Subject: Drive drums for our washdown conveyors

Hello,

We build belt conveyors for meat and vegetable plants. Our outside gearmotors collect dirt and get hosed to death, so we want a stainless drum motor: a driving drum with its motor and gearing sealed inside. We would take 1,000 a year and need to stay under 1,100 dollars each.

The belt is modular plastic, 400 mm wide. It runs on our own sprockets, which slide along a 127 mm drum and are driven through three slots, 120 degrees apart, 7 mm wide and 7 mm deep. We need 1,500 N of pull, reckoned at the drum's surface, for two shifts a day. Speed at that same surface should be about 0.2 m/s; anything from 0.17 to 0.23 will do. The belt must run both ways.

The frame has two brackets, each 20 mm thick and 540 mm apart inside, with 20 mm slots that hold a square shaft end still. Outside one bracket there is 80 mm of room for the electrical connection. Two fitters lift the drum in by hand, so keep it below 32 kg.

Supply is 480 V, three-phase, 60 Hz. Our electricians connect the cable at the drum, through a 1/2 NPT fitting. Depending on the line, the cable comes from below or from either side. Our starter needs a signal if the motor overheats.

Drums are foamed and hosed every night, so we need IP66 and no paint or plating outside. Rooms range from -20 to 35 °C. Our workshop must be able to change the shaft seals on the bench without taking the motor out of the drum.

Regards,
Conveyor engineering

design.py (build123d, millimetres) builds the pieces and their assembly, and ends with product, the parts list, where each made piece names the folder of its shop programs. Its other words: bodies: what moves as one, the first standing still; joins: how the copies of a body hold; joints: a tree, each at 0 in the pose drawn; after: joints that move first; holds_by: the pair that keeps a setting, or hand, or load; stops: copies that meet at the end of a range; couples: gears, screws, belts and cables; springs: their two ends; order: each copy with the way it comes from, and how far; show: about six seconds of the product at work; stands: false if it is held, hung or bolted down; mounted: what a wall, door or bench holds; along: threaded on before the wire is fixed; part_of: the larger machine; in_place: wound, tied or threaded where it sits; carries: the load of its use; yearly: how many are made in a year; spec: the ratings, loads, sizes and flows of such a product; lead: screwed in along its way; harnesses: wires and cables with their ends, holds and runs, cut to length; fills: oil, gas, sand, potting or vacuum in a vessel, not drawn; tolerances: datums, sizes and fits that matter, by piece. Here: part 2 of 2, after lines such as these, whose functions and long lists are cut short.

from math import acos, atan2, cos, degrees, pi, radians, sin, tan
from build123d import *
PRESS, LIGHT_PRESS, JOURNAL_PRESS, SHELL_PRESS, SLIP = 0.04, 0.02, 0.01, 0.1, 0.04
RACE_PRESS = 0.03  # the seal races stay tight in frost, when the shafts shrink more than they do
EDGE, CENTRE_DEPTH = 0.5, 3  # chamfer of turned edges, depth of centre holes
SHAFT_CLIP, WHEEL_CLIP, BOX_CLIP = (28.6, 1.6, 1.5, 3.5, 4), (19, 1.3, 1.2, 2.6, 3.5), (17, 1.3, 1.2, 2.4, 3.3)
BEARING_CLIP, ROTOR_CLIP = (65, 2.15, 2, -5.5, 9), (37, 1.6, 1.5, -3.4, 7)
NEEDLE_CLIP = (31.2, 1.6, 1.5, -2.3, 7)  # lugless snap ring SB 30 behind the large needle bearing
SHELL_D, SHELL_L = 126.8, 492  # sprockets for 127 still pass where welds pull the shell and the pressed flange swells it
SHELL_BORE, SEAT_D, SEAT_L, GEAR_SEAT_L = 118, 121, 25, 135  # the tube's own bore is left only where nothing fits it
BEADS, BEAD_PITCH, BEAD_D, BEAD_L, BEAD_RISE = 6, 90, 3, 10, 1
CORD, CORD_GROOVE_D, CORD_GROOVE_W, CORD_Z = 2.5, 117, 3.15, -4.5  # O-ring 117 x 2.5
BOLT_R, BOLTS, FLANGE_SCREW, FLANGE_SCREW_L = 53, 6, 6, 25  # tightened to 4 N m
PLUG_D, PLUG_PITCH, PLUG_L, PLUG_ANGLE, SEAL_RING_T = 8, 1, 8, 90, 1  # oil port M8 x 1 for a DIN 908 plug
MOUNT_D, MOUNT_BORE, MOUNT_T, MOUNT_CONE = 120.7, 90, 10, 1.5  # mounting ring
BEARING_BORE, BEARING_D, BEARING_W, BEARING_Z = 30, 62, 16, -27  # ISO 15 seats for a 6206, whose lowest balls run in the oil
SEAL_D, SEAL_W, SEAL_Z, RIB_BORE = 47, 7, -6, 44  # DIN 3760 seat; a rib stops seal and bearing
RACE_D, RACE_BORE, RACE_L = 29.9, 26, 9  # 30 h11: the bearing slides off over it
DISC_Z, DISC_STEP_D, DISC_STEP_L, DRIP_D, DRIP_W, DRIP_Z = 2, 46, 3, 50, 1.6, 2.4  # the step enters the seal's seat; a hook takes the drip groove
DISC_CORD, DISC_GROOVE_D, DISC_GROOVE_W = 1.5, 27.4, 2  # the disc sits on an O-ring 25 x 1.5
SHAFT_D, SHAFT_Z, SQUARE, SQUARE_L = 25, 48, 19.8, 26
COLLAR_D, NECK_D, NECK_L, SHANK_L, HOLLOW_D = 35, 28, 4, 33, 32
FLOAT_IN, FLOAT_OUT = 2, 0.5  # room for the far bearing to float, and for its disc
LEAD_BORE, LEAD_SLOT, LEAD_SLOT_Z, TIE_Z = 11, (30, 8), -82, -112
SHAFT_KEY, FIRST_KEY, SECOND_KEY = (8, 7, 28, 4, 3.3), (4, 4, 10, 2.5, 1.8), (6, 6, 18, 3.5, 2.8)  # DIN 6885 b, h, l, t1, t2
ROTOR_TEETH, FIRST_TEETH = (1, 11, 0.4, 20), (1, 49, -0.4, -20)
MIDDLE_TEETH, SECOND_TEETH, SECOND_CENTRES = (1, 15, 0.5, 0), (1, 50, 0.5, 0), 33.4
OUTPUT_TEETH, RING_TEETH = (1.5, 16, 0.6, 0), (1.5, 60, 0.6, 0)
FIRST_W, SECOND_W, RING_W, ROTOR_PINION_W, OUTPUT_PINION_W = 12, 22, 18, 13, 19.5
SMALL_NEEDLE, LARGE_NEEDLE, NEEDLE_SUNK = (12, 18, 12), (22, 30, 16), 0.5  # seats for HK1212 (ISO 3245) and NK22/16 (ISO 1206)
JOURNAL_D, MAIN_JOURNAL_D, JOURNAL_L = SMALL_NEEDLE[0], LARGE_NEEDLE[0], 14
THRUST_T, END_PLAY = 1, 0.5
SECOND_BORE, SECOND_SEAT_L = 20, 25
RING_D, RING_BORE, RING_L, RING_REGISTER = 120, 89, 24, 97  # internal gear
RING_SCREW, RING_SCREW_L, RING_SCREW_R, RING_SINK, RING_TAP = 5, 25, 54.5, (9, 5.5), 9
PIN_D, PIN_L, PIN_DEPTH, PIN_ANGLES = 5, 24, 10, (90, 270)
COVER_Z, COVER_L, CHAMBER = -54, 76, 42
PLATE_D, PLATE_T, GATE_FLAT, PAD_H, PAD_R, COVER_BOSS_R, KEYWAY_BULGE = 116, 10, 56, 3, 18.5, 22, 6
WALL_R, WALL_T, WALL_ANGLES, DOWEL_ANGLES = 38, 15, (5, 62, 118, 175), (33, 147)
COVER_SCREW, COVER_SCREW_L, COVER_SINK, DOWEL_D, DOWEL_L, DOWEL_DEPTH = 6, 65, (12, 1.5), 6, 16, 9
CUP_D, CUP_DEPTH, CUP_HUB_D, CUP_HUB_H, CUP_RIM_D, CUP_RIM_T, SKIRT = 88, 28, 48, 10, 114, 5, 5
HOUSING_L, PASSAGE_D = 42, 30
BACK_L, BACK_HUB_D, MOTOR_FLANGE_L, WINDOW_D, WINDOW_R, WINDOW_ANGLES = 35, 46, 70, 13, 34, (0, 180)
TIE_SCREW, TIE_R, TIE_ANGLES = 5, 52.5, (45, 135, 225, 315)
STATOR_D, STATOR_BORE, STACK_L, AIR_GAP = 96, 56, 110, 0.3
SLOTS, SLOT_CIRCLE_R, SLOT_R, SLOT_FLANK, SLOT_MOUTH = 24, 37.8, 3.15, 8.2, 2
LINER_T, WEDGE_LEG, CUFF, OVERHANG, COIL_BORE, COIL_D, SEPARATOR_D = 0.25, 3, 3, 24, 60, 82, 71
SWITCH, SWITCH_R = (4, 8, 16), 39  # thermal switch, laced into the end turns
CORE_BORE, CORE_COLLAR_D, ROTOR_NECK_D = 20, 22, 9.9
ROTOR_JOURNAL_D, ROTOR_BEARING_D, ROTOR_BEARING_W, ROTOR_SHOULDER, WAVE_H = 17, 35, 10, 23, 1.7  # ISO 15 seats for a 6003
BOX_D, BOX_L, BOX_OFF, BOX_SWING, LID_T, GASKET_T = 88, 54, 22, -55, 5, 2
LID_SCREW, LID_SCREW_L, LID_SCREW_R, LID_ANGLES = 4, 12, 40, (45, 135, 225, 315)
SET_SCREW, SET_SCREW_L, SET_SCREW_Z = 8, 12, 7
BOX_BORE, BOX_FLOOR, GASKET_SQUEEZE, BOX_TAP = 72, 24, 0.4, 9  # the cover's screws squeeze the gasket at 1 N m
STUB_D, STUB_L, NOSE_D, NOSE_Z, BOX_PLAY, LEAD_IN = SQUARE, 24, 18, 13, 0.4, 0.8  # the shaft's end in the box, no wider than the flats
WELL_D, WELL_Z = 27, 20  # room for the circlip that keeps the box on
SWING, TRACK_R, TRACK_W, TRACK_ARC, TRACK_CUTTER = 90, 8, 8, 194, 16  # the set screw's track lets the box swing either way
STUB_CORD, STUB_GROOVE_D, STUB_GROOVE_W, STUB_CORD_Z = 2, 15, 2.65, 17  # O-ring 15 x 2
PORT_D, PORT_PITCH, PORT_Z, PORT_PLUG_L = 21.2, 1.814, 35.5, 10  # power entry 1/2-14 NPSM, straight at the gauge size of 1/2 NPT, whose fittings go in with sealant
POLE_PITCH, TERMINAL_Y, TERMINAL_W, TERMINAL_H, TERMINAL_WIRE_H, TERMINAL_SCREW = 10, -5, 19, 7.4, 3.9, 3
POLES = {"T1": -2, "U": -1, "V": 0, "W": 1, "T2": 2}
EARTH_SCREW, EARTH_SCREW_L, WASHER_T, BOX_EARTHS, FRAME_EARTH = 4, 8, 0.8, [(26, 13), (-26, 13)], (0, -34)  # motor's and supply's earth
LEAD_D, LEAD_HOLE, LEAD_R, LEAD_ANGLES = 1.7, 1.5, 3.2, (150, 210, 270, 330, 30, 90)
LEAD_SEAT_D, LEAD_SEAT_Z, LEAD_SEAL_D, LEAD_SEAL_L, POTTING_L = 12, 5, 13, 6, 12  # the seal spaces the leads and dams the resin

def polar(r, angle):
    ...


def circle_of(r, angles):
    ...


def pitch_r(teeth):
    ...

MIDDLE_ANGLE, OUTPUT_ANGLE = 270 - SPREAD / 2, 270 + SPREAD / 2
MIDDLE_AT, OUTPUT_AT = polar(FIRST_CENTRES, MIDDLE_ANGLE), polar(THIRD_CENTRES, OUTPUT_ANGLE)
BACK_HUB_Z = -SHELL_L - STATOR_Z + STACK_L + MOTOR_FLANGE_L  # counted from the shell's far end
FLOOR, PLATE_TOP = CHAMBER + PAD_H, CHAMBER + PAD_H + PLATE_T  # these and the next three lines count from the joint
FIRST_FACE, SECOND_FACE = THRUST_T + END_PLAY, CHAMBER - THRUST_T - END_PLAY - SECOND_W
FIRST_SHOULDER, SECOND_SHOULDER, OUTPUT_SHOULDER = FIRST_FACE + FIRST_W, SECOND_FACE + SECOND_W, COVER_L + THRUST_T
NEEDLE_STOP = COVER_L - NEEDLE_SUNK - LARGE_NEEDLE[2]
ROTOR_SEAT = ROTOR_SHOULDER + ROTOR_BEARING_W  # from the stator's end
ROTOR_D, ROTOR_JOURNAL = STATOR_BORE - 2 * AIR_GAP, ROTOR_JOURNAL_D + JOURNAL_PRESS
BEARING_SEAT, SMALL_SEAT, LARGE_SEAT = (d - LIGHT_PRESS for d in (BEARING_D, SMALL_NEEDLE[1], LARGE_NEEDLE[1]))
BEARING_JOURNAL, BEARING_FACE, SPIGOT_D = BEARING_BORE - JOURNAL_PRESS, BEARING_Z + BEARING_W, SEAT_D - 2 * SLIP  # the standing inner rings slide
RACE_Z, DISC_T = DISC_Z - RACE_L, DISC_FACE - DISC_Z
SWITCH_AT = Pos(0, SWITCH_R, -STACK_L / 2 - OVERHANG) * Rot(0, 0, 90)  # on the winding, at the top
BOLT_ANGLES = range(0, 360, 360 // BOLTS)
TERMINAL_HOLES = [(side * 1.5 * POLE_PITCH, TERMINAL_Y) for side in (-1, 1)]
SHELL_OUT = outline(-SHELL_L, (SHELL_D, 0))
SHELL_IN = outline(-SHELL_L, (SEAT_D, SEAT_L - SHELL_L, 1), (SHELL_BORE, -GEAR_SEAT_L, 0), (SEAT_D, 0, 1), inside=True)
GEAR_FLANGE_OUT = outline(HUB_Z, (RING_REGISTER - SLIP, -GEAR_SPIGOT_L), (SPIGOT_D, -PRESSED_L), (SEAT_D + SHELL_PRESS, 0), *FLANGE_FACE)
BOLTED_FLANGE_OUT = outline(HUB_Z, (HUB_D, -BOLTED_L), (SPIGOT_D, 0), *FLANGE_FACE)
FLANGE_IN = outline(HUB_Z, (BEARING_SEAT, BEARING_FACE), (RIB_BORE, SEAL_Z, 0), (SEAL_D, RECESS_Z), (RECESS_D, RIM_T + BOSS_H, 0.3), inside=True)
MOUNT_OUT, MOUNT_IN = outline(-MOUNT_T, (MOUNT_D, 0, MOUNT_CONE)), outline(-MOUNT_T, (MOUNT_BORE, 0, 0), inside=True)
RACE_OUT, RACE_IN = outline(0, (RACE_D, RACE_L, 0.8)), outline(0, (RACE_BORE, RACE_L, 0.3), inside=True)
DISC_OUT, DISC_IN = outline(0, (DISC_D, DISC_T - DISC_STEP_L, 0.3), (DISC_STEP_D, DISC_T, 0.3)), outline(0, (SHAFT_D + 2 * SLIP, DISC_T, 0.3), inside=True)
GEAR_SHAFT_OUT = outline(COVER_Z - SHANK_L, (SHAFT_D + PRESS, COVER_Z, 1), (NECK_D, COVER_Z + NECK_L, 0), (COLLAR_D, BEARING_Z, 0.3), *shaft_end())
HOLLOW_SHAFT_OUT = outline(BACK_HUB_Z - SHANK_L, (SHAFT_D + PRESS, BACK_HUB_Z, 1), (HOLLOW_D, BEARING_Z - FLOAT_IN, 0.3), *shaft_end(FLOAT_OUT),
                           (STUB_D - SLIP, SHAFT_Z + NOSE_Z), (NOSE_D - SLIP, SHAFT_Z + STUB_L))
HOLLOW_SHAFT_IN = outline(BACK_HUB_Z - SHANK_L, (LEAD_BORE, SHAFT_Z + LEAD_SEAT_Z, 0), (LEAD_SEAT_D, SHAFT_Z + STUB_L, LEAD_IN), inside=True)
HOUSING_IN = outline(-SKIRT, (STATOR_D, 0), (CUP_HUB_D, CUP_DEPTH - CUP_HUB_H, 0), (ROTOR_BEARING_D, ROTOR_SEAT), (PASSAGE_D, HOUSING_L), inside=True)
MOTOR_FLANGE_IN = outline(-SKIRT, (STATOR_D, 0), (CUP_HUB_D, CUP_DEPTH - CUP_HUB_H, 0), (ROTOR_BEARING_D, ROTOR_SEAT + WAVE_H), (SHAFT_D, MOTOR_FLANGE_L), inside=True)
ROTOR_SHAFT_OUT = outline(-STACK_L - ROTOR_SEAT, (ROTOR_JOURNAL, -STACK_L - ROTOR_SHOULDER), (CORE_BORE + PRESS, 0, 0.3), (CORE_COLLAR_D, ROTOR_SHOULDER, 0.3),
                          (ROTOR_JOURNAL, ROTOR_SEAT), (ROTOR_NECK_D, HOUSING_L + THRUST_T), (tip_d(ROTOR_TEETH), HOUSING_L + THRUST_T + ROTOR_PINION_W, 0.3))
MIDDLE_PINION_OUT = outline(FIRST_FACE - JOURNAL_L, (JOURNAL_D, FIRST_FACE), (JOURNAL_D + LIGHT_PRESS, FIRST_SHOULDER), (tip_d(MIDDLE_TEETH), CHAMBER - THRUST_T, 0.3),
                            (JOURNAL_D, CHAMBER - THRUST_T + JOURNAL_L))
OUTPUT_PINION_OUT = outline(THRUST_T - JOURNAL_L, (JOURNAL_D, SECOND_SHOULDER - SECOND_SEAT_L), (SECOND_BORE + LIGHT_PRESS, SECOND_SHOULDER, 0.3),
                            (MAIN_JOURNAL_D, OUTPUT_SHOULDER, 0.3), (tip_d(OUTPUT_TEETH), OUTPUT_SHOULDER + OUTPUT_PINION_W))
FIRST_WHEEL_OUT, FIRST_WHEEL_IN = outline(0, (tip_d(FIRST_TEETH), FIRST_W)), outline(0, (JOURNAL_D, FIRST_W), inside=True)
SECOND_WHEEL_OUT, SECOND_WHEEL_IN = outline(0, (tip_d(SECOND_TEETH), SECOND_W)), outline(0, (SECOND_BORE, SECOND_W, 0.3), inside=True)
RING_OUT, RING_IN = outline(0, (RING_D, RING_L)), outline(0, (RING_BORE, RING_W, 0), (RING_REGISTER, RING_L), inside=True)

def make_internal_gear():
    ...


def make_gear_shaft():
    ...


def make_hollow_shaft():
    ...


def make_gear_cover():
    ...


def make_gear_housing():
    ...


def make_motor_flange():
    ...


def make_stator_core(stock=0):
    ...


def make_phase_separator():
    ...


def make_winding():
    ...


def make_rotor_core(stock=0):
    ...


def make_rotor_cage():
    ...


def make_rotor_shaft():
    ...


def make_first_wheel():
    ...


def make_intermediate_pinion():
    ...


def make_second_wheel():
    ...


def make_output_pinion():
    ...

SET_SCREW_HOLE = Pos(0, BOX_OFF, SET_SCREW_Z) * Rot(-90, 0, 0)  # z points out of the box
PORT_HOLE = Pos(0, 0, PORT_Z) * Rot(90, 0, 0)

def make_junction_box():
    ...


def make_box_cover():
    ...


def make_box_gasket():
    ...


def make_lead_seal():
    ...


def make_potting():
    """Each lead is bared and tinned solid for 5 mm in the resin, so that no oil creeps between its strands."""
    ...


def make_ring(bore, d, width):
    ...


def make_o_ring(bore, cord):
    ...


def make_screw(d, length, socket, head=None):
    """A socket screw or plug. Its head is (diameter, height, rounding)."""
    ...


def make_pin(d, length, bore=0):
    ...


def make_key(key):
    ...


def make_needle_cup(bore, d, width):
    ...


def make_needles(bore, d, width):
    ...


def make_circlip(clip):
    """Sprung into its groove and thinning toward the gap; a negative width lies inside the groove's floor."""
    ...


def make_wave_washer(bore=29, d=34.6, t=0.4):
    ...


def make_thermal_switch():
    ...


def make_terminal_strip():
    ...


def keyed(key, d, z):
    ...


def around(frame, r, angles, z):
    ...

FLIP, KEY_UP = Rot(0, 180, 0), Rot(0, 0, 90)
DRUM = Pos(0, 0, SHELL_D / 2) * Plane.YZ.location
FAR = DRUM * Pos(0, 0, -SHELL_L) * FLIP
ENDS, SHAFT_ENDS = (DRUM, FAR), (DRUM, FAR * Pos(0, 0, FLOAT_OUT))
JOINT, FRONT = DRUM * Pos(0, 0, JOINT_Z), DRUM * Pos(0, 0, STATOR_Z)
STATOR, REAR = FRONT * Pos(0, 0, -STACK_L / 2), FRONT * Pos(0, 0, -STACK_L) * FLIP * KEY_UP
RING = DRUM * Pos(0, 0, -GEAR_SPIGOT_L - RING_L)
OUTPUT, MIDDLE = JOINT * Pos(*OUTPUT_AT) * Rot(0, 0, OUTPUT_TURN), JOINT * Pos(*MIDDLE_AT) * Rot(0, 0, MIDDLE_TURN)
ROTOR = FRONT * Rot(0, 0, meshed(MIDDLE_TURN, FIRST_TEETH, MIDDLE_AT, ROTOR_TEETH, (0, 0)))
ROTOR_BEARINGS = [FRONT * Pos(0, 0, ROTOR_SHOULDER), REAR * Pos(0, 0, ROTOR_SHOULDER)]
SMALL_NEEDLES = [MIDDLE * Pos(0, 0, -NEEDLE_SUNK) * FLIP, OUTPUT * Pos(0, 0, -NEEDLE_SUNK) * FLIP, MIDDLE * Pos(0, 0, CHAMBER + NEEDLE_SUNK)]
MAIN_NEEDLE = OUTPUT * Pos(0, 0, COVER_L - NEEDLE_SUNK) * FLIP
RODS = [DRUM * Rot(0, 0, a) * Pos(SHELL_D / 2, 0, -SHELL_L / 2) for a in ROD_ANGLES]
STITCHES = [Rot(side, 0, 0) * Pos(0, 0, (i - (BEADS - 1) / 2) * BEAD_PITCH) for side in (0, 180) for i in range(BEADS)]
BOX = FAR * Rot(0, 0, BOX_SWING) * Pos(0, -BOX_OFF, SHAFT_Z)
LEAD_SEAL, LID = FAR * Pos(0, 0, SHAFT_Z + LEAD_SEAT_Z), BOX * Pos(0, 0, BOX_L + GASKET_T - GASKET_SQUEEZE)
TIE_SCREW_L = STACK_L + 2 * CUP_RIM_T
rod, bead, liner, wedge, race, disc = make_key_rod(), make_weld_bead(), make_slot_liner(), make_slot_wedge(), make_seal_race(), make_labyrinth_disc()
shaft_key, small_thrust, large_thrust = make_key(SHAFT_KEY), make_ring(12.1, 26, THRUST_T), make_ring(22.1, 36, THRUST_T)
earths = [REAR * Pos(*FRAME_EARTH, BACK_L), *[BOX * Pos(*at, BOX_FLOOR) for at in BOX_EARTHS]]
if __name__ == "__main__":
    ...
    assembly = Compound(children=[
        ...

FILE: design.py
        *[end * Pos(0, 0, DISC_Z + DISC_T / 2) * make_o_ring(SHAFT_D, DISC_CORD) for end in SHAFT_ENDS],  # Disc O-ring
        RING * make_internal_gear(),  # Internal gear-1
        *[at * FLIP * make_screw(RING_SCREW, RING_SCREW_L, 4, (8.5, 5, 0.5)) for at in around(RING, RING_SCREW_R, BOLT_ANGLES, RING_SINK[1])],  # Gear screw, thread lock
        *[at * make_pin(PIN_D, PIN_L, 3) for at in around(RING, RING_SCREW_R, PIN_ANGLES, RING_L + PIN_DEPTH - 1)],  # Spring pin
        DRUM * make_gear_shaft(),  # Gear shaft-1
        FAR * KEY_UP * make_hollow_shaft(),  # Hollow shaft-1
        DRUM * keyed(SHAFT_KEY, SHAFT_D, COVER_Z - SHANK_L / 2) * shaft_key,  # Shaft key-1
        FAR * KEY_UP * keyed(SHAFT_KEY, SHAFT_D, BACK_HUB_Z - SHANK_L / 2) * shaft_key,  # Shaft key-2
        JOINT * make_gear_cover(),  # Gear cover-1
        *[at * make_screw(COVER_SCREW, COVER_SCREW_L, 5, (10, 6, 0.5)) for at in around(JOINT, WALL_R, WALL_ANGLES, PLATE_TOP - COVER_SINK[1])],  # Cover screw, thread lock
        *[at * make_pin(DOWEL_D, DOWEL_L) for at in around(JOINT, WALL_R, DOWEL_ANGLES, -DOWEL_L / 2)],  # Dowel
        FRONT * make_gear_housing(),  # Gear housing-1
        REAR * make_motor_flange(),  # Motor flange-1
        *[at * make_screw(TIE_SCREW, TIE_SCREW_L, 4, (8.5, 5, 0.5)) for at in around(REAR, TIE_R, TIE_ANGLES, CUP_RIM_T)],  # Tie screw, thread lock
        STATOR * make_stator_core(),  # Stator core-1
        *[STATOR * at * liner for at in PolarLocations(SLOT_CIRCLE_R, SLOTS)],  # Slot liner
        STATOR * make_winding(),  # Winding-1
        *[STATOR * at * wedge for at in PolarLocations(SLOT_CIRCLE_R, SLOTS)],  # Slot wedge
        *[end * make_phase_separator() for end in (FRONT, REAR)],  # Phase separator
        STATOR * SWITCH_AT * make_thermal_switch(),  # Thermal switch-1
        STATOR * make_rotor_core(),  # Rotor core-1
        STATOR * make_rotor_cage(),  # Rotor cage-1
        ROTOR * make_rotor_shaft(),  # Rotor shaft-1
        *[at * make_ring(ROTOR_JOURNAL_D, 22.8, ROTOR_BEARING_W) for at in ROTOR_BEARINGS],  # Rotor bearing inner
        *[at * make_ring(23.3, ROTOR_BEARING_D, ROTOR_BEARING_W) for at in ROTOR_BEARINGS],  # Rotor bearing outer
        ROTOR_BEARINGS[0] * FLIP * make_circlip(ROTOR_CLIP),  # Rotor circlip-1
        REAR * Pos(0, 0, ROTOR_SEAT) * make_wave_washer(),  # Wave washer-1
        MIDDLE * make_intermediate_pinion(),  # Intermediate pinion-1
        MIDDLE * keyed(FIRST_KEY, JOURNAL_D, FIRST_FACE + FIRST_W / 2) * make_key(FIRST_KEY),  # First key-1
        MIDDLE * Pos(0, 0, FIRST_FACE) * make_first_wheel(),  # First wheel-1
        *[MIDDLE * Pos(0, 0, z) * small_thrust for z in (0, CHAMBER - THRUST_T)],  # Small thrust washer
        OUTPUT * make_output_pinion(),  # Output pinion-1
        OUTPUT * keyed(SECOND_KEY, SECOND_BORE, SECOND_FACE + SECOND_W / 2) * make_key(SECOND_KEY),  # Second key-1
        OUTPUT * Pos(0, 0, SECOND_FACE) * make_second_wheel(),  # Second wheel-1
        OUTPUT * Pos(0, 0, SECOND_FACE) * FLIP * make_circlip(WHEEL_CLIP),  # Shaft circlip-1
        *[OUTPUT * Pos(0, 0, z) * large_thrust for z in (CHAMBER - THRUST_T, COVER_L)],  # Large thrust washer
        *[at * make_needle_cup(*SMALL_NEEDLE) for at in SMALL_NEEDLES],  # Small needle cup
        *[at * make_needles(*SMALL_NEEDLE) for at in SMALL_NEEDLES],  # Small needles
        JOINT * Pos(*OUTPUT_AT, NEEDLE_STOP) * FLIP * make_circlip(NEEDLE_CLIP),  # Needle circlip-1
        MAIN_NEEDLE * make_needle_cup(*LARGE_NEEDLE),  # Large needle cup-1
        MAIN_NEEDLE * make_needles(*LARGE_NEEDLE),  # Large needles-1
        FAR * Pos(0, 0, SHAFT_Z + STUB_CORD_Z) * make_o_ring(STUB_GROOVE_D, STUB_CORD),  # Box O-ring-1
        LEAD_SEAL * make_lead_seal(),  # Lead seal-1
        LEAD_SEAL * Pos(0, 0, LEAD_SEAL_L) * make_potting(),  # Potting-1
        BOX * make_junction_box(),  # Junction box-1
        FAR * Pos(0, 0, SHAFT_Z + WELL_Z + BOX_PLAY / 2) * make_circlip(BOX_CLIP),  # Box circlip-1
        BOX * SET_SCREW_HOLE * Pos(0, 0, TRACK_R + SET_SCREW_L) * make_screw(SET_SCREW, SET_SCREW_L, 4),  # Set screw-1
        BOX * PORT_HOLE * Pos(0, 0, BOX_D / 2) * make_screw(PORT_D, PORT_PLUG_L, 9.5),  # Entry plug-1
        BOX * Pos(0, TERMINAL_Y, BOX_FLOOR) * make_terminal_strip(),  # Terminal strip-1
        *[BOX * Pos(x, y, BOX_FLOOR + TERMINAL_H) * make_screw(TERMINAL_SCREW, 12, 2.5, (5.5, 3, 0.3)) for x, y in TERMINAL_HOLES],  # Terminal screw
        *[at * make_ring(4.3, 8, WASHER_T) for at in earths],  # Toothed washer
        *[at * Pos(0, 0, WASHER_T) * make_screw(EARTH_SCREW, EARTH_SCREW_L, 2.5, (7.6, 2.2, 1.9)) for at in earths],  # Earth screw
        BOX * Pos(0, 0, BOX_L - GASKET_SQUEEZE / 2) * make_box_gasket(),  # Box gasket-1
        LID * make_box_cover(),  # Box cover-1
        *[at * make_screw(LID_SCREW, LID_SCREW_L, 2.5, (7.6, 2.2, 1.9)) for at in around(LID, LID_SCREW_R, LID_ANGLES, LID_T)],  # Box screw
    ])


# The product
def copies(name, count, first=1):
    return [f"{name}-{i}" for i in range(first, first + count)]


def point(frame, *xyz):
    return [round(v, 3) for v in (frame * Pos(*xyz)).position]


def way(frame, *xyz):
    return [round(v, 4) for v in (frame * Pos(*xyz)).position - frame.position]


def put(side, travel, *names):
    return {"put": list(names), "from": side, "travel": travel}


def group(name, first, *steps):
    return {"group": name, "steps": [{"put": [first]}, *steps]}


def made(material, finish, *names):
    return {name: {"folder": name.lower().replace(" ", "_"), "material": material, "finish": finish} for name in names}


def bought(name, material, finish, grams, **more):
    return {"bought": name, "material": material, "finish": finish, "grams": grams, **more}


def circlip(name, grams):
    return bought(name, "spring steel", "blackened spring steel", grams, flexible=True)


def male(d, pitch, length):
    return [{"male": True, "d": d, "pitch": pitch, "from": [0, 0, 0], "to": [0, 0, -length]}]


def bores(places, z, d, band, position=None):
    """Tolerances of round seats; the band lies on the size as drawn."""
    return [{"at": [x, y, z], "d": d, "size": band, "position": position or (0.02 if d < ROTOR_BEARING_D else 0.04)} for x, y in places]


def seats(points, band, *diameters, position=None):
    """The same for steps of a turned outline."""
    return [bores([(0, 0)], a + (b - a) / 3, d, band, position)[0] for (r, a), (next_r, b) in zip(points, points[1:]) for d in diameters if r == next_r and abs(2 * r - d) < 0.001]


def faces(within, *places):
    return [{"at": list(at), "place": within} for at in places]


def drawing(datum, *features):
    return {"general": "ISO 2768-mK", "datums": [datum], "features": sum(features, [])}


def motor_end(net, pole):
    piece, r, y = ("Thermal switch-1", SWITCH_R, -0.75 * pole) if net[0] == "T" else ("Winding-1", (COIL_BORE + SEPARATOR_D) / 4, -2.5 * pole)
    return {"on": piece, "by": "lead", "at": point(REAR, r, y, OVERHANG), "out": LEFT}


def clamp_end(pole):
    return {"on": "Terminal strip-1", "by": "ferrule", "after": "Terminal screw-1", "fitted_in_place": True, "out": way(BOX, 0, 1, 0),
            "at": point(BOX, pole * POLE_PITCH, TERMINAL_Y + TERMINAL_W / 2, BOX_FLOOR + TERMINAL_WIRE_H)}


def earth(screw, frame, place, z, out):
    return {"on": screw, "by": "ring M4", "at": point(frame, *place, z), "out": way(frame, *out), "row": LEFT}


RIGHT, LEFT = [1, 0, 0], [-1, 0, 0]
VOLTS, AMPS, HERTZ, WATTS, RPM, TORQUE, PULL = 480, 1.14, 60, 370, 1740, 113, 1780
RATIOS = -ROTOR_TEETH[1] / FIRST_TEETH[1], -MIDDLE_TEETH[1] / SECOND_TEETH[1], OUTPUT_TEETH[1] / RING_TEETH[1]
RATIO = 1 / (RATIOS[0] * RATIOS[1] * RATIOS[2])
RIM_DATUM, CUP_DATUM = [(SEAT_D + SHELL_D) / 4, 0, 0], [(CUP_D + STATOR_D) / 4, 0, 0]
FLANGE_FITS = seats(FLANGE_IN, "JS7", BEARING_SEAT) + seats(FLANGE_IN, "H8", SEAL_D) + bores([(0, 0)], CORD_Z, CORD_GROOVE_D, "h9")
SHAFT_SEATS = SHAFT_D + PRESS, BEARING_JOURNAL, RACE_BORE + RACE_PRESS
LEADS = {"T1": ("white", 43, 58), "U": ("brown", 42, 58), "V": ("black", 42, 60), "W": ("grey", 42, 63), "T2": ("white", 43, 65),
         "PE": ("green-yellow", 56, 60)}  # free at the motor and in the box
BOX_RANGE = [-SWING - BOX_SWING, SWING - BOX_SWING]
ROD_BEADS = {f"Key rod-{i + 1}": copies("Weld bead", len(STITCHES), 1 + i * len(STITCHES)) for i in range(len(RODS))}
HK1212, NK2216 = "needle roller bearing ISO 3245, HK 12 x 18 x 12", "needle roller bearing ISO 1206, NK 22 x 30 x 16"
ROTOR_BEARING = "deep groove ball bearing 6003 C3, 17 x 35 x 10"  # its wider clearance allows for the tight journal and the warm rotor

product = {
    "name": "Stainless conveyor drum motor",
    "yearly": 1000,
    "pieces": {
        **made("stainless steel 304", "stainless steel", "Shell", "Key rod", "Gear flange", "Bolted flange",
               "Labyrinth disc", "Junction box", "Box cover"),
        **made("stainless steel 17-4PH H1150", "stainless steel", "Gear shaft", "Hollow shaft"),  # in a jam one square may take all the torque
        **made("stainless steel 420", "stainless steel", "Seal race"),
        **made("cast iron GJL-300", "cast iron", "Gear housing"),
        **made("ductile iron GJS-600", "cast iron", "Gear cover", "Motor flange"),  # their hubs take the pressed and keyed shafts
        **made("case-hardening steel 16MnCr5", "steel", "Intermediate pinion", "Second wheel", "Output pinion"),
        **made("nitriding steel 31CrMoV9", "steel", "Rotor shaft", "First wheel", "Internal gear"),
        **made("structural steel S355", "steel", "Mounting ring"),
        **made("electrical steel M400-50A", "grey steel", "Stator core", "Rotor core"),
        **made("aluminium A380", "aluminium", "Rotor cage"),
        **made("copper winding", "copper", "Winding"),
        **made("aramid paper", "white plastic", "Slot liner", "Slot wedge", "Phase separator"),
        **made("silicone", "white rubber", "Box gasket"),
        **made("rubber FKM", "black rubber", "Lead seal"),  # with no belt on the shell to cool it, the oil passes 100 C
        **made("cast epoxy", "black plastic", "Potting"),
        "Weld bead": bought("TIG filler ER308L, as deposited", "stainless steel 304", "stainless steel", 0.13),  # only the wire is bought; the welder lays the beads
        "Shell bearing inner": {"bought": "BEARING 6206"},
        "Shell bearing outer": {"bought": "BEARING 6206"},
        "Rotor bearing inner": bought(ROTOR_BEARING, "bearing steel 100Cr6", "bright steel", 12),
        "Rotor bearing outer": bought(ROTOR_BEARING, "bearing steel 100Cr6", "bright steel", 27),
        "Small needle cup": bought(HK1212, "case-hardened sheet steel", "bright steel", 5.5),
        "Small needles": bought(HK1212, "bearing steel 100Cr6 needles in a steel cage", "bright steel", 4.5),
        "Large needle cup": bought(NK2216, "bearing steel 100Cr6", "bright steel", 19),
        "Large needles": bought(NK2216, "bearing steel 100Cr6 needles in a steel cage", "bright steel", 11),
        "Small thrust washer": bought("thrust washer AS1226, 12 x 26 x 1", "hardened spring steel", "bright steel", 3.3),
        "Large thrust washer": bought("thrust washer, 22 x 36 x 1", "hardened spring steel", "bright steel", 5),
        "Wave washer": bought("wave spring washer for bearing 6202, 34.6 x 29 x 0.4, 60 N", "spring steel", "bright steel", 0.9, flexible=True),  # a 6003 has the same seat
        "Spring ring": bought("round wire snap ring, circlip for a bore of 121, wire 2.5", "spring steel", "steel, oiled", 13.8, flexible=True),  # no stock size: rolled to order
        "Bore circlip": circlip("bore circlip DIN 472 62 x 2, groove 65 x 2.15", 11.2),
        "Rotor circlip": circlip("bore circlip DIN 472 35 x 1.5, groove 37 x 1.6", 3.5),
        "Needle circlip": circlip("bore circlip without lugs for needle bearings, SB 30 x 1.5, groove 31.2 x 1.6", 2.3),
        "Bearing circlip": circlip("shaft circlip DIN 471 30 x 1.5, groove 28.6 x 1.6", 3.3),
        "Shaft circlip": circlip("shaft circlip DIN 471 20 x 1.2, groove 19 x 1.3", 1.3),
        "Box circlip": circlip("shaft circlip DIN 471 18 x 1.2, groove 17 x 1.3", 1.1),
        "Shaft key": bought("parallel key DIN6885 A 8 x 7 x 28, steel C45", "steel C45", "bright steel", 11.5),
        "First key": bought("parallel key DIN6885 A 4 x 4 x 10, steel C45", "steel C45", "bright steel", 1.1),
        "Second key": bought("parallel key DIN6885 A 6 x 6 x 18, steel C45", "steel C45", "bright steel", 4.7),
        "Spring pin": bought("slotted spring pin ISO 8752 5 x 24, heavy duty, 17.54 kN", "spring steel", "oiled spring steel", 2.2),
        "Dowel": {"bought": f"ISO2338 {DOWEL_D}x{DOWEL_L}"},
        "Lip seal": bought("rotary shaft seal 30 x 47 x 7, short pressure lip for 5 bar, dust lip, fkm", "rubber FKM", "black rubber", 15.8),
        "Flange O-ring": {"bought": f"ORING {CORD_GROOVE_D}x{CORD}", "material": "rubber FKM"},
        "Disc O-ring": {"bought": f"ORING {SHAFT_D}x{DISC_CORD}", "material": "rubber FKM"},
        "Box O-ring": {"bought": f"ORING {STUB_GROOVE_D}x{STUB_CORD}", "material": "rubber NBR"},
        "Sealing washer": bought("bonded seal for M6, 6.7 x 10 x 1, stainless ring with FKM lip", "stainless steel 316", "stainless steel", 0.3),
        "Plug washer": bought("flat sealing ring DIN 7603 8 x 12 x 1, copper, for M8", "copper, annealed", "copper", 0.5),
        "Oil plug": bought("screw plug DIN908 M8x1, stainless, hexagon socket 4", "stainless steel 304", "stainless steel", 5.1, threads=male(PLUG_D, PLUG_PITCH, PLUG_L)),
        "Entry plug": bought("pipe plug 1/2 NPT, stainless, hexagon socket", "stainless steel 304", "stainless steel", 23, threads=male(PORT_D, PORT_PITCH, PORT_PLUG_L)),
        "Terminal strip": bought("terminal strip, 5 poles, 4 mm2, 600 V, 32 A", "pa6", "white plastic", 19.3),
        "Thermal switch": bought("bimetal winding protector, opens at 135 C, 250 V 2.5 A, sleeved, with leads", "steel in an aramid sleeve", "white plastic", 2),
        "Toothed washer": bought("toothed lock washer DIN 6798 A 4.3 x 8", "stainless spring steel 301", "stainless steel", 0.2),
        "Flange screw, thread lock": {"bought": f"ISO7380 M{FLANGE_SCREW}x{FLANGE_SCREW_L}", "finish": "stainless steel"},
        "Box screw": {"bought": f"ISO7380 M{LID_SCREW}x{LID_SCREW_L}", "finish": "stainless steel"},
        "Earth screw": {"bought": f"ISO7380 M{EARTH_SCREW}x{EARTH_SCREW_L}", "finish": "stainless steel"},
        "Set screw": {"bought": f"ISO4026 M{SET_SCREW}x{SET_SCREW_L}", "finish": "stainless steel"},
        "Terminal screw": {"bought": f"ISO4762 M{TERMINAL_SCREW}x12", "finish": "stainless steel"},
        "Gear screw, thread lock": {"bought": f"ISO4762 M{RING_SCREW}x{RING_SCREW_L}"},
        "Cover screw, thread lock": {"bought": f"ISO4762 M{COVER_SCREW}x{COVER_SCREW_L}"},
        "Tie screw, thread lock": {"bought": f"ISO4762 M{TIE_SCREW}x{TIE_SCREW_L}"},
    },
    "bodies": {
        "core": ["Gear housing-1"],
        "rotor": ["Rotor shaft-1", "Rotor core-1", "Rotor cage-1", *copies("Rotor bearing inner", 2)],
        "intermediate": ["Intermediate pinion-1", "First key-1", "First wheel-1", "Small needles-1", "Small needles-3"],
        "output": ["Output pinion-1", "Second key-1", "Second wheel-1", "Shaft circlip-1", "Small needles-2", "Large needles-1"],
        "drum": ["Shell-1", *ROD_BEADS, *sum(ROD_BEADS.values(), []), "Gear flange-1", "Bolted flange-1", "Mounting ring-1", "Spring ring-1",
                 "Oil plug-1", "Plug washer-1", "Internal gear-1",
                 *[copy for name in ("Flange screw, thread lock", "Sealing washer", "Gear screw, thread lock") for copy in copies(name, BOLTS)],
                 *[copy for name in ("Flange O-ring", "Shell bearing outer", "Bore circlip", "Lip seal", "Spring pin") for copy in copies(name, 2)]],
        "box": ["Junction box-1", "Set screw-1", "Entry plug-1", "Terminal strip-1", "Box gasket-1", "Box cover-1",
                *copies("Terminal screw", 2), *copies("Box screw", 4), *copies("Toothed washer", 2, 2), *copies("Earth screw", 2, 2)],
    },
    "joins": [
        *[[rod, "Shell-1", "weld"] for rod in ROD_BEADS],  # TIG stitches
        *[[bead, piece, "weld"] for rod, beads in ROD_BEADS.items() for bead in beads for piece in (rod, "Shell-1")],
        ["Gear flange-1", "Shell-1", "press"],  # into the warmed shell
        ["Gear flange-1", "Shell-1", "glue"],  # oil-proof retaining compound for 180 C on the spigot's leading land; it lets go at 250 C for overhaul
        ["Spring ring-1", "Shell-1", "snap"],
        *[[f"{name}-{i}", flange, how] for i, flange in ((1, "Gear flange-1"), (2, "Bolted flange-1"))
          for name, how in (("Shell bearing outer", "press"), ("Lip seal", "press"), ("Bore circlip", "snap"))],
        *[[f"{name}-{i}", shaft, "press"] for i, shaft in ((1, "Gear shaft-1"), (2, "Hollow shaft-1")) for name in ("Seal race", "Disc O-ring")],
        *[[f"Labyrinth disc-{i}", f"Disc O-ring-{i}", "press"] for i in (1, 2)],  # the squeezed cord holds it; a hook pulls it off
        *[[pin, piece, "press"] for pin in copies("Spring pin", 2) for piece in ("Internal gear-1", "Gear flange-1")],
        *[[copy, "Gear cover-1", "press"] for copy in ("Gear shaft-1", "Large needle cup-1", "Small needle cup-3")],
        *[[copy, "Gear housing-1", "press"] for copy in ("Stator core-1", *copies("Small needle cup", 2), *copies("Dowel", 2))],
        *[[copy, "Motor flange-1", "press"] for copy in ("Stator core-1", "Hollow shaft-1")],  # the registers centre the stator, the tie screws hold it
        *[[copy, "Rotor shaft-1", "press"] for copy in ("Rotor core-1", *copies("Rotor bearing inner", 2))],
        ["Rotor cage-1", "Rotor core-1", "overmould"],
        *[[copy, "Winding-1", "glue"] for copy in ("Thermal switch-1", *copies("Phase separator", 2))],  # laced in and impregnated
        *[[liner, piece, "glue"] for liner in copies("Slot liner", SLOTS) + copies("Slot wedge", SLOTS) for piece in ("Stator core-1", "Winding-1")],  # impregnating resin
        ["First wheel-1", "Intermediate pinion-1", "press"],
        ["Second wheel-1", "Output pinion-1", "press"],
        ["Shaft circlip-1", "Output pinion-1", "snap"],
        ["Rotor circlip-1", "Gear housing-1", "snap"],
        ["Needle circlip-1", "Gear cover-1", "snap"],
        ["Bearing circlip-1", "Gear shaft-1", "snap"],
        ["Box circlip-1", "Hollow shaft-1", "snap"],
        ["Lead seal-1", "Hollow shaft-1", "press"],
        ["Potting-1", "Hollow shaft-1", "glue"],
    ],
    "joints": [
        *[{"name": name, "type": "hinge", "on": "core", "moves": name, "at": point(frame, 0, 0, 0), "axis": RIGHT}
          for name, frame in (("rotor", ROTOR), ("intermediate", MIDDLE), ("output", OUTPUT), ("drum", DRUM))],
        {"name": "box", "type": "hinge", "on": "core", "moves": "box", "at": point(FAR, 0, 0, SHAFT_Z + SET_SCREW_Z), "axis": LEFT,
         "range": BOX_RANGE, "holds_by": ["Set screw-1", "Hollow shaft-1"]},
    ],
    "stops": [{"joint": "box", "at": end, "between": ["Set screw-1", "Hollow shaft-1"]} for end in BOX_RANGE],
    "couples": [
        {"follows": "intermediate", "drive": "rotor", "ratio": RATIOS[0], "between": ["First wheel-1", "Rotor shaft-1"]},
        {"follows": "output", "drive": "intermediate", "ratio": RATIOS[1], "between": ["Second wheel-1", "Intermediate pinion-1"]},
        {"follows": "drum", "drive": "output", "ratio": RATIOS[2], "between": ["Internal gear-1", "Output pinion-1"]},
    ],
    "springs": [{"copy": "Wave washer-1", "from": ["core", point(REAR, 0, 0, ROTOR_SEAT + WAVE_H)], "to": ["core", point(REAR, 0, 0, ROTOR_SEAT)]}],
    "order": [
        group("shell", "Shell-1",
              *[put(way(at, 1, 0, 0), 20, rod) for at, rod in zip(RODS, ROD_BEADS)],
              *[put(way(at, 0, side, 0), 20, *beads[::side][:BEADS]) for at, beads in zip(RODS, ROD_BEADS.values()) for side in (1, -1)]),  # welded in place
        group("cast rotor", "Rotor core-1", put(LEFT, 130, "Rotor cage-1")),  # cast in place
        group("rotor", "Rotor shaft-1",
              put(LEFT, 160, "@cast rotor"),
              put(LEFT, 20, "Rotor bearing inner-2", "Rotor bearing outer-2")),
        group("stator", "Stator core-1", put(LEFT, 125, *copies("Slot liner", SLOTS)), put(LEFT, 125, *copies("Slot wedge", SLOTS)),
              {"put": ["Winding-1"], "in_place": "wound"},  # wound on a former and drawn in together with the wedges
              put(RIGHT, 25, "Phase separator-1"),
              put(LEFT, 25, "Phase separator-2", "Thermal switch-1")),
        group("motor end", "Hollow shaft-1",
              put(LEFT, 85, "Seal race-2"),
              put(way(REAR, 1, 0, 0), 15, "Shaft key-2"),
              put(RIGHT, 45, "Motor flange-1"),
              put(RIGHT, 45, "Wave washer-1"),
              put(LEFT, 15, "Toothed washer-1"),
              put(LEFT, 15, "Earth screw-1")),
        group("intermediate shaft", "Intermediate pinion-1",
              put(way(MIDDLE, 1, 0, 0), 15, "First key-1"),
              put(LEFT, 35, "First wheel-1"),
              put(LEFT, 20, "Small thrust washer-1")),
        group("reducer", "Gear shaft-1",
              put(RIGHT, 60, "Seal race-1"),
              put(way(DRUM, 1, 0, 0), 15, "Shaft key-1"),
              put(LEFT, 45, "Gear cover-1"),
              put(LEFT, 60, "Needle circlip-1"),
              put(RIGHT, 30, "Large needle cup-1", "Large needles-1"),
              put(LEFT, 60, "Small needle cup-3", "Small needles-3"),
              put(way(JOINT, *polar(1, OUTPUT_ANGLE), 0), 45, "Large thrust washer-2"),
              put(RIGHT, 100, "Output pinion-1"),
              put(LEFT, 60, "Large thrust washer-1", "Small thrust washer-2"),
              put(way(OUTPUT, 1, 0, 0), 8, "Second key-1"),
              put(LEFT, 60, "Second wheel-1"),
              put(LEFT, 40, "Shaft circlip-1")),
        group("gear end", "Gear flange-1",
              put(LEFT, 30, "Shell bearing inner-1", "Shell bearing outer-1"),
              put(LEFT, 35, "Bore circlip-1", "Flange O-ring-1"),
              put(LEFT, 20, "Internal gear-1"),
              put(LEFT, 50, *copies("Spring pin", 2)),
              put(LEFT, 50, *copies("Gear screw, thread lock", BOLTS))),
        group("bolted end", "Bolted flange-1",
              put(RIGHT, 30, "Shell bearing inner-2", "Shell bearing outer-2"),
              put(RIGHT, 35, "Bore circlip-2", "Flange O-ring-2")),
        *[group(f"disc {i}", f"Labyrinth disc-{i}", put(LEFT, 10, f"Disc O-ring-{i}")) for i in (1, 2)],
        {"put": ["Gear housing-1"]},
        put(RIGHT, 20, "Small needle cup-1", "Small needles-1"),
        put(RIGHT, 20, "Small needle cup-2", "Small needles-2"),
        put(RIGHT, 20, *copies("Dowel", 2)),
        put(LEFT, 45, "Rotor bearing inner-1", "Rotor bearing outer-1"),
        put(LEFT, 35, "Rotor circlip-1"),
        put(LEFT, 70, "@rotor"),  # a sleeve through the passage backs the inner ring
        put(LEFT, 180, "@stator"),
        put(LEFT, 50, "@motor end"),  # in a jig that holds the square true to the housing's dowels
        put(LEFT, 140, *copies("Tie screw, thread lock", 4)),
        put(LEFT, 25, "Lead seal-1"),
        {"put": ["Potting-1"], "in_place": "poured"},
        {**put(RIGHT, 30, "@intermediate shaft"), "lead": 2 * pi * pitch_r(FIRST_TEETH) / tan(radians(FIRST_TEETH[3])), "at": point(MIDDLE, 0, 0, 0)},
        put(RIGHT, 70, "@reducer"),
        put(RIGHT, 70, *copies("Cover screw, thread lock", 4)),
        put(RIGHT, 110, "@gear end"),
        put(RIGHT, 70, "Bearing circlip-1"),
        put(LEFT, 580, "@shell"),
        put(LEFT, 100, "Mounting ring-1"),
        put(LEFT, 100, "Spring ring-1"),
        put(LEFT, 110, "@bolted end"),  # over two guide studs, which hold the mounting ring until the first screws bite
        put(LEFT, 15, "Plug washer-1", *copies("Sealing washer", BOLTS)),
        put(LEFT, 40, "Oil plug-1", *copies("Flange screw, thread lock", BOLTS)),
        *[put(side, 85, f"{name}{i}") for i, side in ((1, RIGHT), (2, LEFT)) for name in ("Lip seal-", "@disc ")],
        put(LEFT, 15, "Box O-ring-1"),
        put(LEFT, 30, "Junction box-1"),
        put(LEFT, 40, "Box circlip-1"),
        put(way(BOX, 0, 1, 0), 20, "Set screw-1"),
        put(LEFT, 45, "Terminal strip-1", *copies("Toothed washer", 2, 2)),
        put(LEFT, 45, *copies("Earth screw", 2, 2), *copies("Terminal screw", 2)),
        put(way(BOX, 0, -1, 0), 15, "Entry plug-1"),
        put(LEFT, 15, "Box gasket-1"),
        put(LEFT, 15, "Box cover-1"),
        put(LEFT, 20, *copies("Box screw", 4)),
    ],
    "harnesses": [{  # switch, fuses and overload relay belong to the conveyor's starter; T1 and T2 go into its coil circuit
        "name": "Motor leads",
        "after": "@stator",
        "ends": {**{f"motor{net}": motor_end(net, pole) for net, pole in POLES.items()},
                 **{f"box{net}": clamp_end(pole) for net, pole in POLES.items()},
                 "motorPE": {**earth("Earth screw-1", REAR, FRAME_EARTH, BACK_L, (1, 0, 0)), "after": "Lead seal-1"},
                 "boxPE": {**earth("Earth screw-2", BOX, BOX_EARTHS[0], BOX_FLOOR, (*polar(1, 125), 0)), "after": "Earth screw-2", "fitted_in_place": True}},
        "holds": {"tie": {"tie": "Hollow shaft-1", "after": "Lead seal-1", "at": point(FAR, 0, HOLLOW_D / 2 + 3, TIE_Z), "along": LEFT},
                  "gather": {"at": point(REAR, BACK_HUB_D / 2 + 4, 0, MOTOR_FLANGE_L - 5), "along": LEFT},
                  "fan": {"at": point(LEAD_SEAL, 0, 0, -25), "along": LEFT},
                  **{f"seal{net}": {"by": "Potting-1", "after": "Potting-1", "at": point(LEAD_SEAL, *at, LEAD_SEAL_L + POTTING_L / 2), "along": LEFT}
                     for net, at in zip(LEADS, circle_of(LEAD_R, LEAD_ANGLES))}},
        "runs": [*[[f"motor{net}", inside, "gather"] for net, (_, inside, _) in LEADS.items()],
                 {"via": ["gather", 35, "tie", 152, point(FAR, 0, HOLLOW_D / 3, LEAD_SLOT_Z), point(FAR, 0, 0, LEAD_SLOT_Z + LEAD_SLOT[0]), "fan"], "cover": "sleeve"},
                 *[["fan", 38, f"seal{net}", in_box, f"box{net}"] for net, (_, _, in_box) in LEADS.items()]],
        "wires": [[net, f"motor{net}.1", f"box{net}.1", f"0.75 mm2 {colour} PTFE 600 V", AMPS * (net in POLES)] for net, (colour, _, _) in LEADS.items()],
    }],
    "tolerances": {
        "Shell": drawing(RIM_DATUM, seats(SHELL_IN, "JS7", SEAT_D, position=0.1), seats(SHELL_OUT, "h11", SHELL_D, position=0.2), faces(0.2, (RIM_DATUM[0], 0, -SHELL_L))),
        "Gear flange": drawing(RIM_DATUM, FLANGE_FITS, seats(GEAR_FLANGE_OUT, "js7", SEAT_D + SHELL_PRESS, SPIGOT_D, RING_REGISTER - SLIP),
                               seats(GEAR_FLANGE_OUT, "h11", SHELL_D, position=0.1)),
        "Bolted flange": drawing(RIM_DATUM, FLANGE_FITS, seats(BOLTED_FLANGE_OUT, "js7", SPIGOT_D), seats(BOLTED_FLANGE_OUT, "h11", SHELL_D, position=0.1)),
        "Mounting ring": drawing([MOUNT_BORE / 2 + 1, 0, 0], seats(MOUNT_OUT, "h11", MOUNT_D)),
        "Internal gear": drawing([RING_REGISTER / 2 + 2, 0, RING_L], seats(RING_IN, "H7", RING_REGISTER), seats(RING_IN, "H9", RING_BORE), seats(RING_OUT, "h11", RING_D)),

        "Gear shaft": drawing([COLLAR_D / 2 - 1, 0, BEARING_Z], seats(GEAR_SHAFT_OUT, "h5", *SHAFT_SEATS), seats(GEAR_SHAFT_OUT, "h9", SHAFT_D),
                              faces(0.1, (NECK_D / 2 - EDGE, 0, COVER_Z))),
        "Hollow shaft": drawing([HOLLOW_D / 2 - 1, 0, BACK_HUB_Z], seats(HOLLOW_SHAFT_OUT, "h5", *SHAFT_SEATS), seats(HOLLOW_SHAFT_IN, "H9", LEAD_SEAT_D, position=0.1),
                                seats(HOLLOW_SHAFT_OUT, "h9", SHAFT_D, STUB_D - SLIP, position=0.05), bores([(0, 0)], SHAFT_Z + STUB_CORD_Z, STUB_GROOVE_D, "h9", 0.05),
                                bores([(0, 0)], SHAFT_Z + NOSE_Z + 1, NOSE_D - SLIP, "h9", 0.05), faces(0.1, (RACE_BORE / 2 + 1, 0, RACE_Z + FLOAT_OUT))),
        "Seal race": drawing([RACE_BORE / 2 + 1, 0, 0], seats(RACE_IN, "JS6", RACE_BORE), seats(RACE_OUT, "js8", RACE_D)),
        "Labyrinth disc": drawing([DISC_STEP_D / 2 - 1, 0, 0], seats(DISC_IN, "H9", SHAFT_D + 2 * SLIP), bores([(0, 0)], DISC_T / 2, DISC_GROOVE_D, "H9")),
        "Gear cover": drawing([0, WALL_R, 0], bores(circle_of(WALL_R, DOWEL_ANGLES), DOWEL_DEPTH / 2, DOWEL_D, "H7"),
                              *[bores([at], PLATE_TOP, d, "H6") for at, d in ((MIDDLE_AT, SMALL_SEAT), (OUTPUT_AT, LARGE_SEAT), ((0, 0), SHAFT_D))],
                              faces(0.05, (0, -PAD_R, CHAMBER), (0, -PAD_R, COVER_L))),
        "Gear housing": drawing([0, WALL_R, HOUSING_L], bores(circle_of(WALL_R, DOWEL_ANGLES), HOUSING_L - DOWEL_DEPTH / 2, DOWEL_D, "H7"),
                                bores([MIDDLE_AT, OUTPUT_AT], HOUSING_L - DOWEL_DEPTH / 2, SMALL_SEAT, "H6"),
                                seats(HOUSING_IN, "H7", STATOR_D, ROTOR_BEARING_D), faces(0.1, CUP_DATUM, (PASSAGE_D / 2 + 1, 0, ROTOR_SEAT))),
        "Motor flange": drawing(CUP_DATUM, seats(MOTOR_FLANGE_IN, "H7", STATOR_D, ROTOR_BEARING_D, SHAFT_D),
                                faces(0.1, (0, PASSAGE_D / 2, ROTOR_SEAT + WAVE_H), (0, PASSAGE_D / 2, MOTOR_FLANGE_L))),
        "Stator core": drawing([STATOR_D / 2 - 1, 0, STACK_L / 2], bores([(0, 0)], 0, STATOR_D + PRESS, "js6"), bores([(0, 0)], 0, STATOR_BORE, "H8")),
        "Rotor core": drawing([CORE_BORE / 2 + 1, 0, STACK_L / 2], bores([(0, 0)], 0, CORE_BORE, "H6"), bores([(0, 0)], 0, ROTOR_D, "h8")),
        "Rotor shaft": drawing([CORE_BORE / 2, 0, ROTOR_SHOULDER], seats(ROTOR_SHAFT_OUT, "js5", ROTOR_JOURNAL, CORE_BORE + PRESS),
                               faces(0.1, (CORE_BORE / 2 - 1, 0, -STACK_L - ROTOR_SHOULDER))),
        "Intermediate pinion": drawing([JOURNAL_D / 2 + 1, 0, FIRST_SHOULDER], seats(MIDDLE_PINION_OUT, "h5", JOURNAL_D, JOURNAL_D + LIGHT_PRESS),
                                       faces(0.05, (JOURNAL_D / 2 + 1, 0, CHAMBER - THRUST_T))),
        "Output pinion": drawing([MAIN_JOURNAL_D / 2 + 1, 0, OUTPUT_SHOULDER], seats(OUTPUT_PINION_OUT, "h5", JOURNAL_D, SECOND_BORE + LIGHT_PRESS, MAIN_JOURNAL_D),
                                 faces(0.05, (0, MAIN_JOURNAL_D / 2 - EDGE, SECOND_SHOULDER))),
        "First wheel": drawing([JOURNAL_D, 0, 0], seats(FIRST_WHEEL_IN, "H6", JOURNAL_D), faces(0.05, (JOURNAL_D, 0, FIRST_W))),
        "Second wheel": drawing([SECOND_BORE, 0, 0], seats(SECOND_WHEEL_IN, "JS6", SECOND_BORE), faces(0.05, (SECOND_BORE, 0, SECOND_W))),
        "Junction box": drawing([0, 0, 0], bores([(0, BOX_OFF)], 1, STUB_D, "H8"), bores([(0, BOX_OFF)], STUB_CORD_Z, NOSE_D, "H8"),
                                faces(0.1, (NOSE_D / 2 + 2, BOX_OFF, WELL_Z))),
    },
    "fills": [{"in": "Shell-1", "of": "mineral oil", "litres": 0.95}],
    "carries": [{"on": ["Shell-1"], "newtons": PULL, "way": [0, 1, 0]}],
    "stands": False,
    "mounted": ["Gear shaft-1", "Hollow shaft-1"],
    "part_of": "belt conveyor",
    "show": [{"move": {"rotor": 360 * RATIO}, "seconds": 6, "steady": True}],
    "spec": {
        "volts": VOLTS, "watts": WATTS, "rpm": RPM, "ip": 66, "use": "wet", "celsius": [-25, 40], "size": [650, None, None], "grams": 27300,
        "work": [{"drive": "rotor", "by": "motor", "out": "drum", "travel": 360 / RATIO, "newtons": 1000 * TORQUE, "rated": 30000 * WATTS / pi / RPM}],
        "loads": [{"joint": "drum", "newton_metres": TORQUE}, {"in": "Shell-1", "bar": 1.25}],
        "mates": [["Junction box-1", "1/2 NPT"], ["Gear shaft-1", "square 20"], ["Hollow shaft-1", "square 20"]],
    },
}
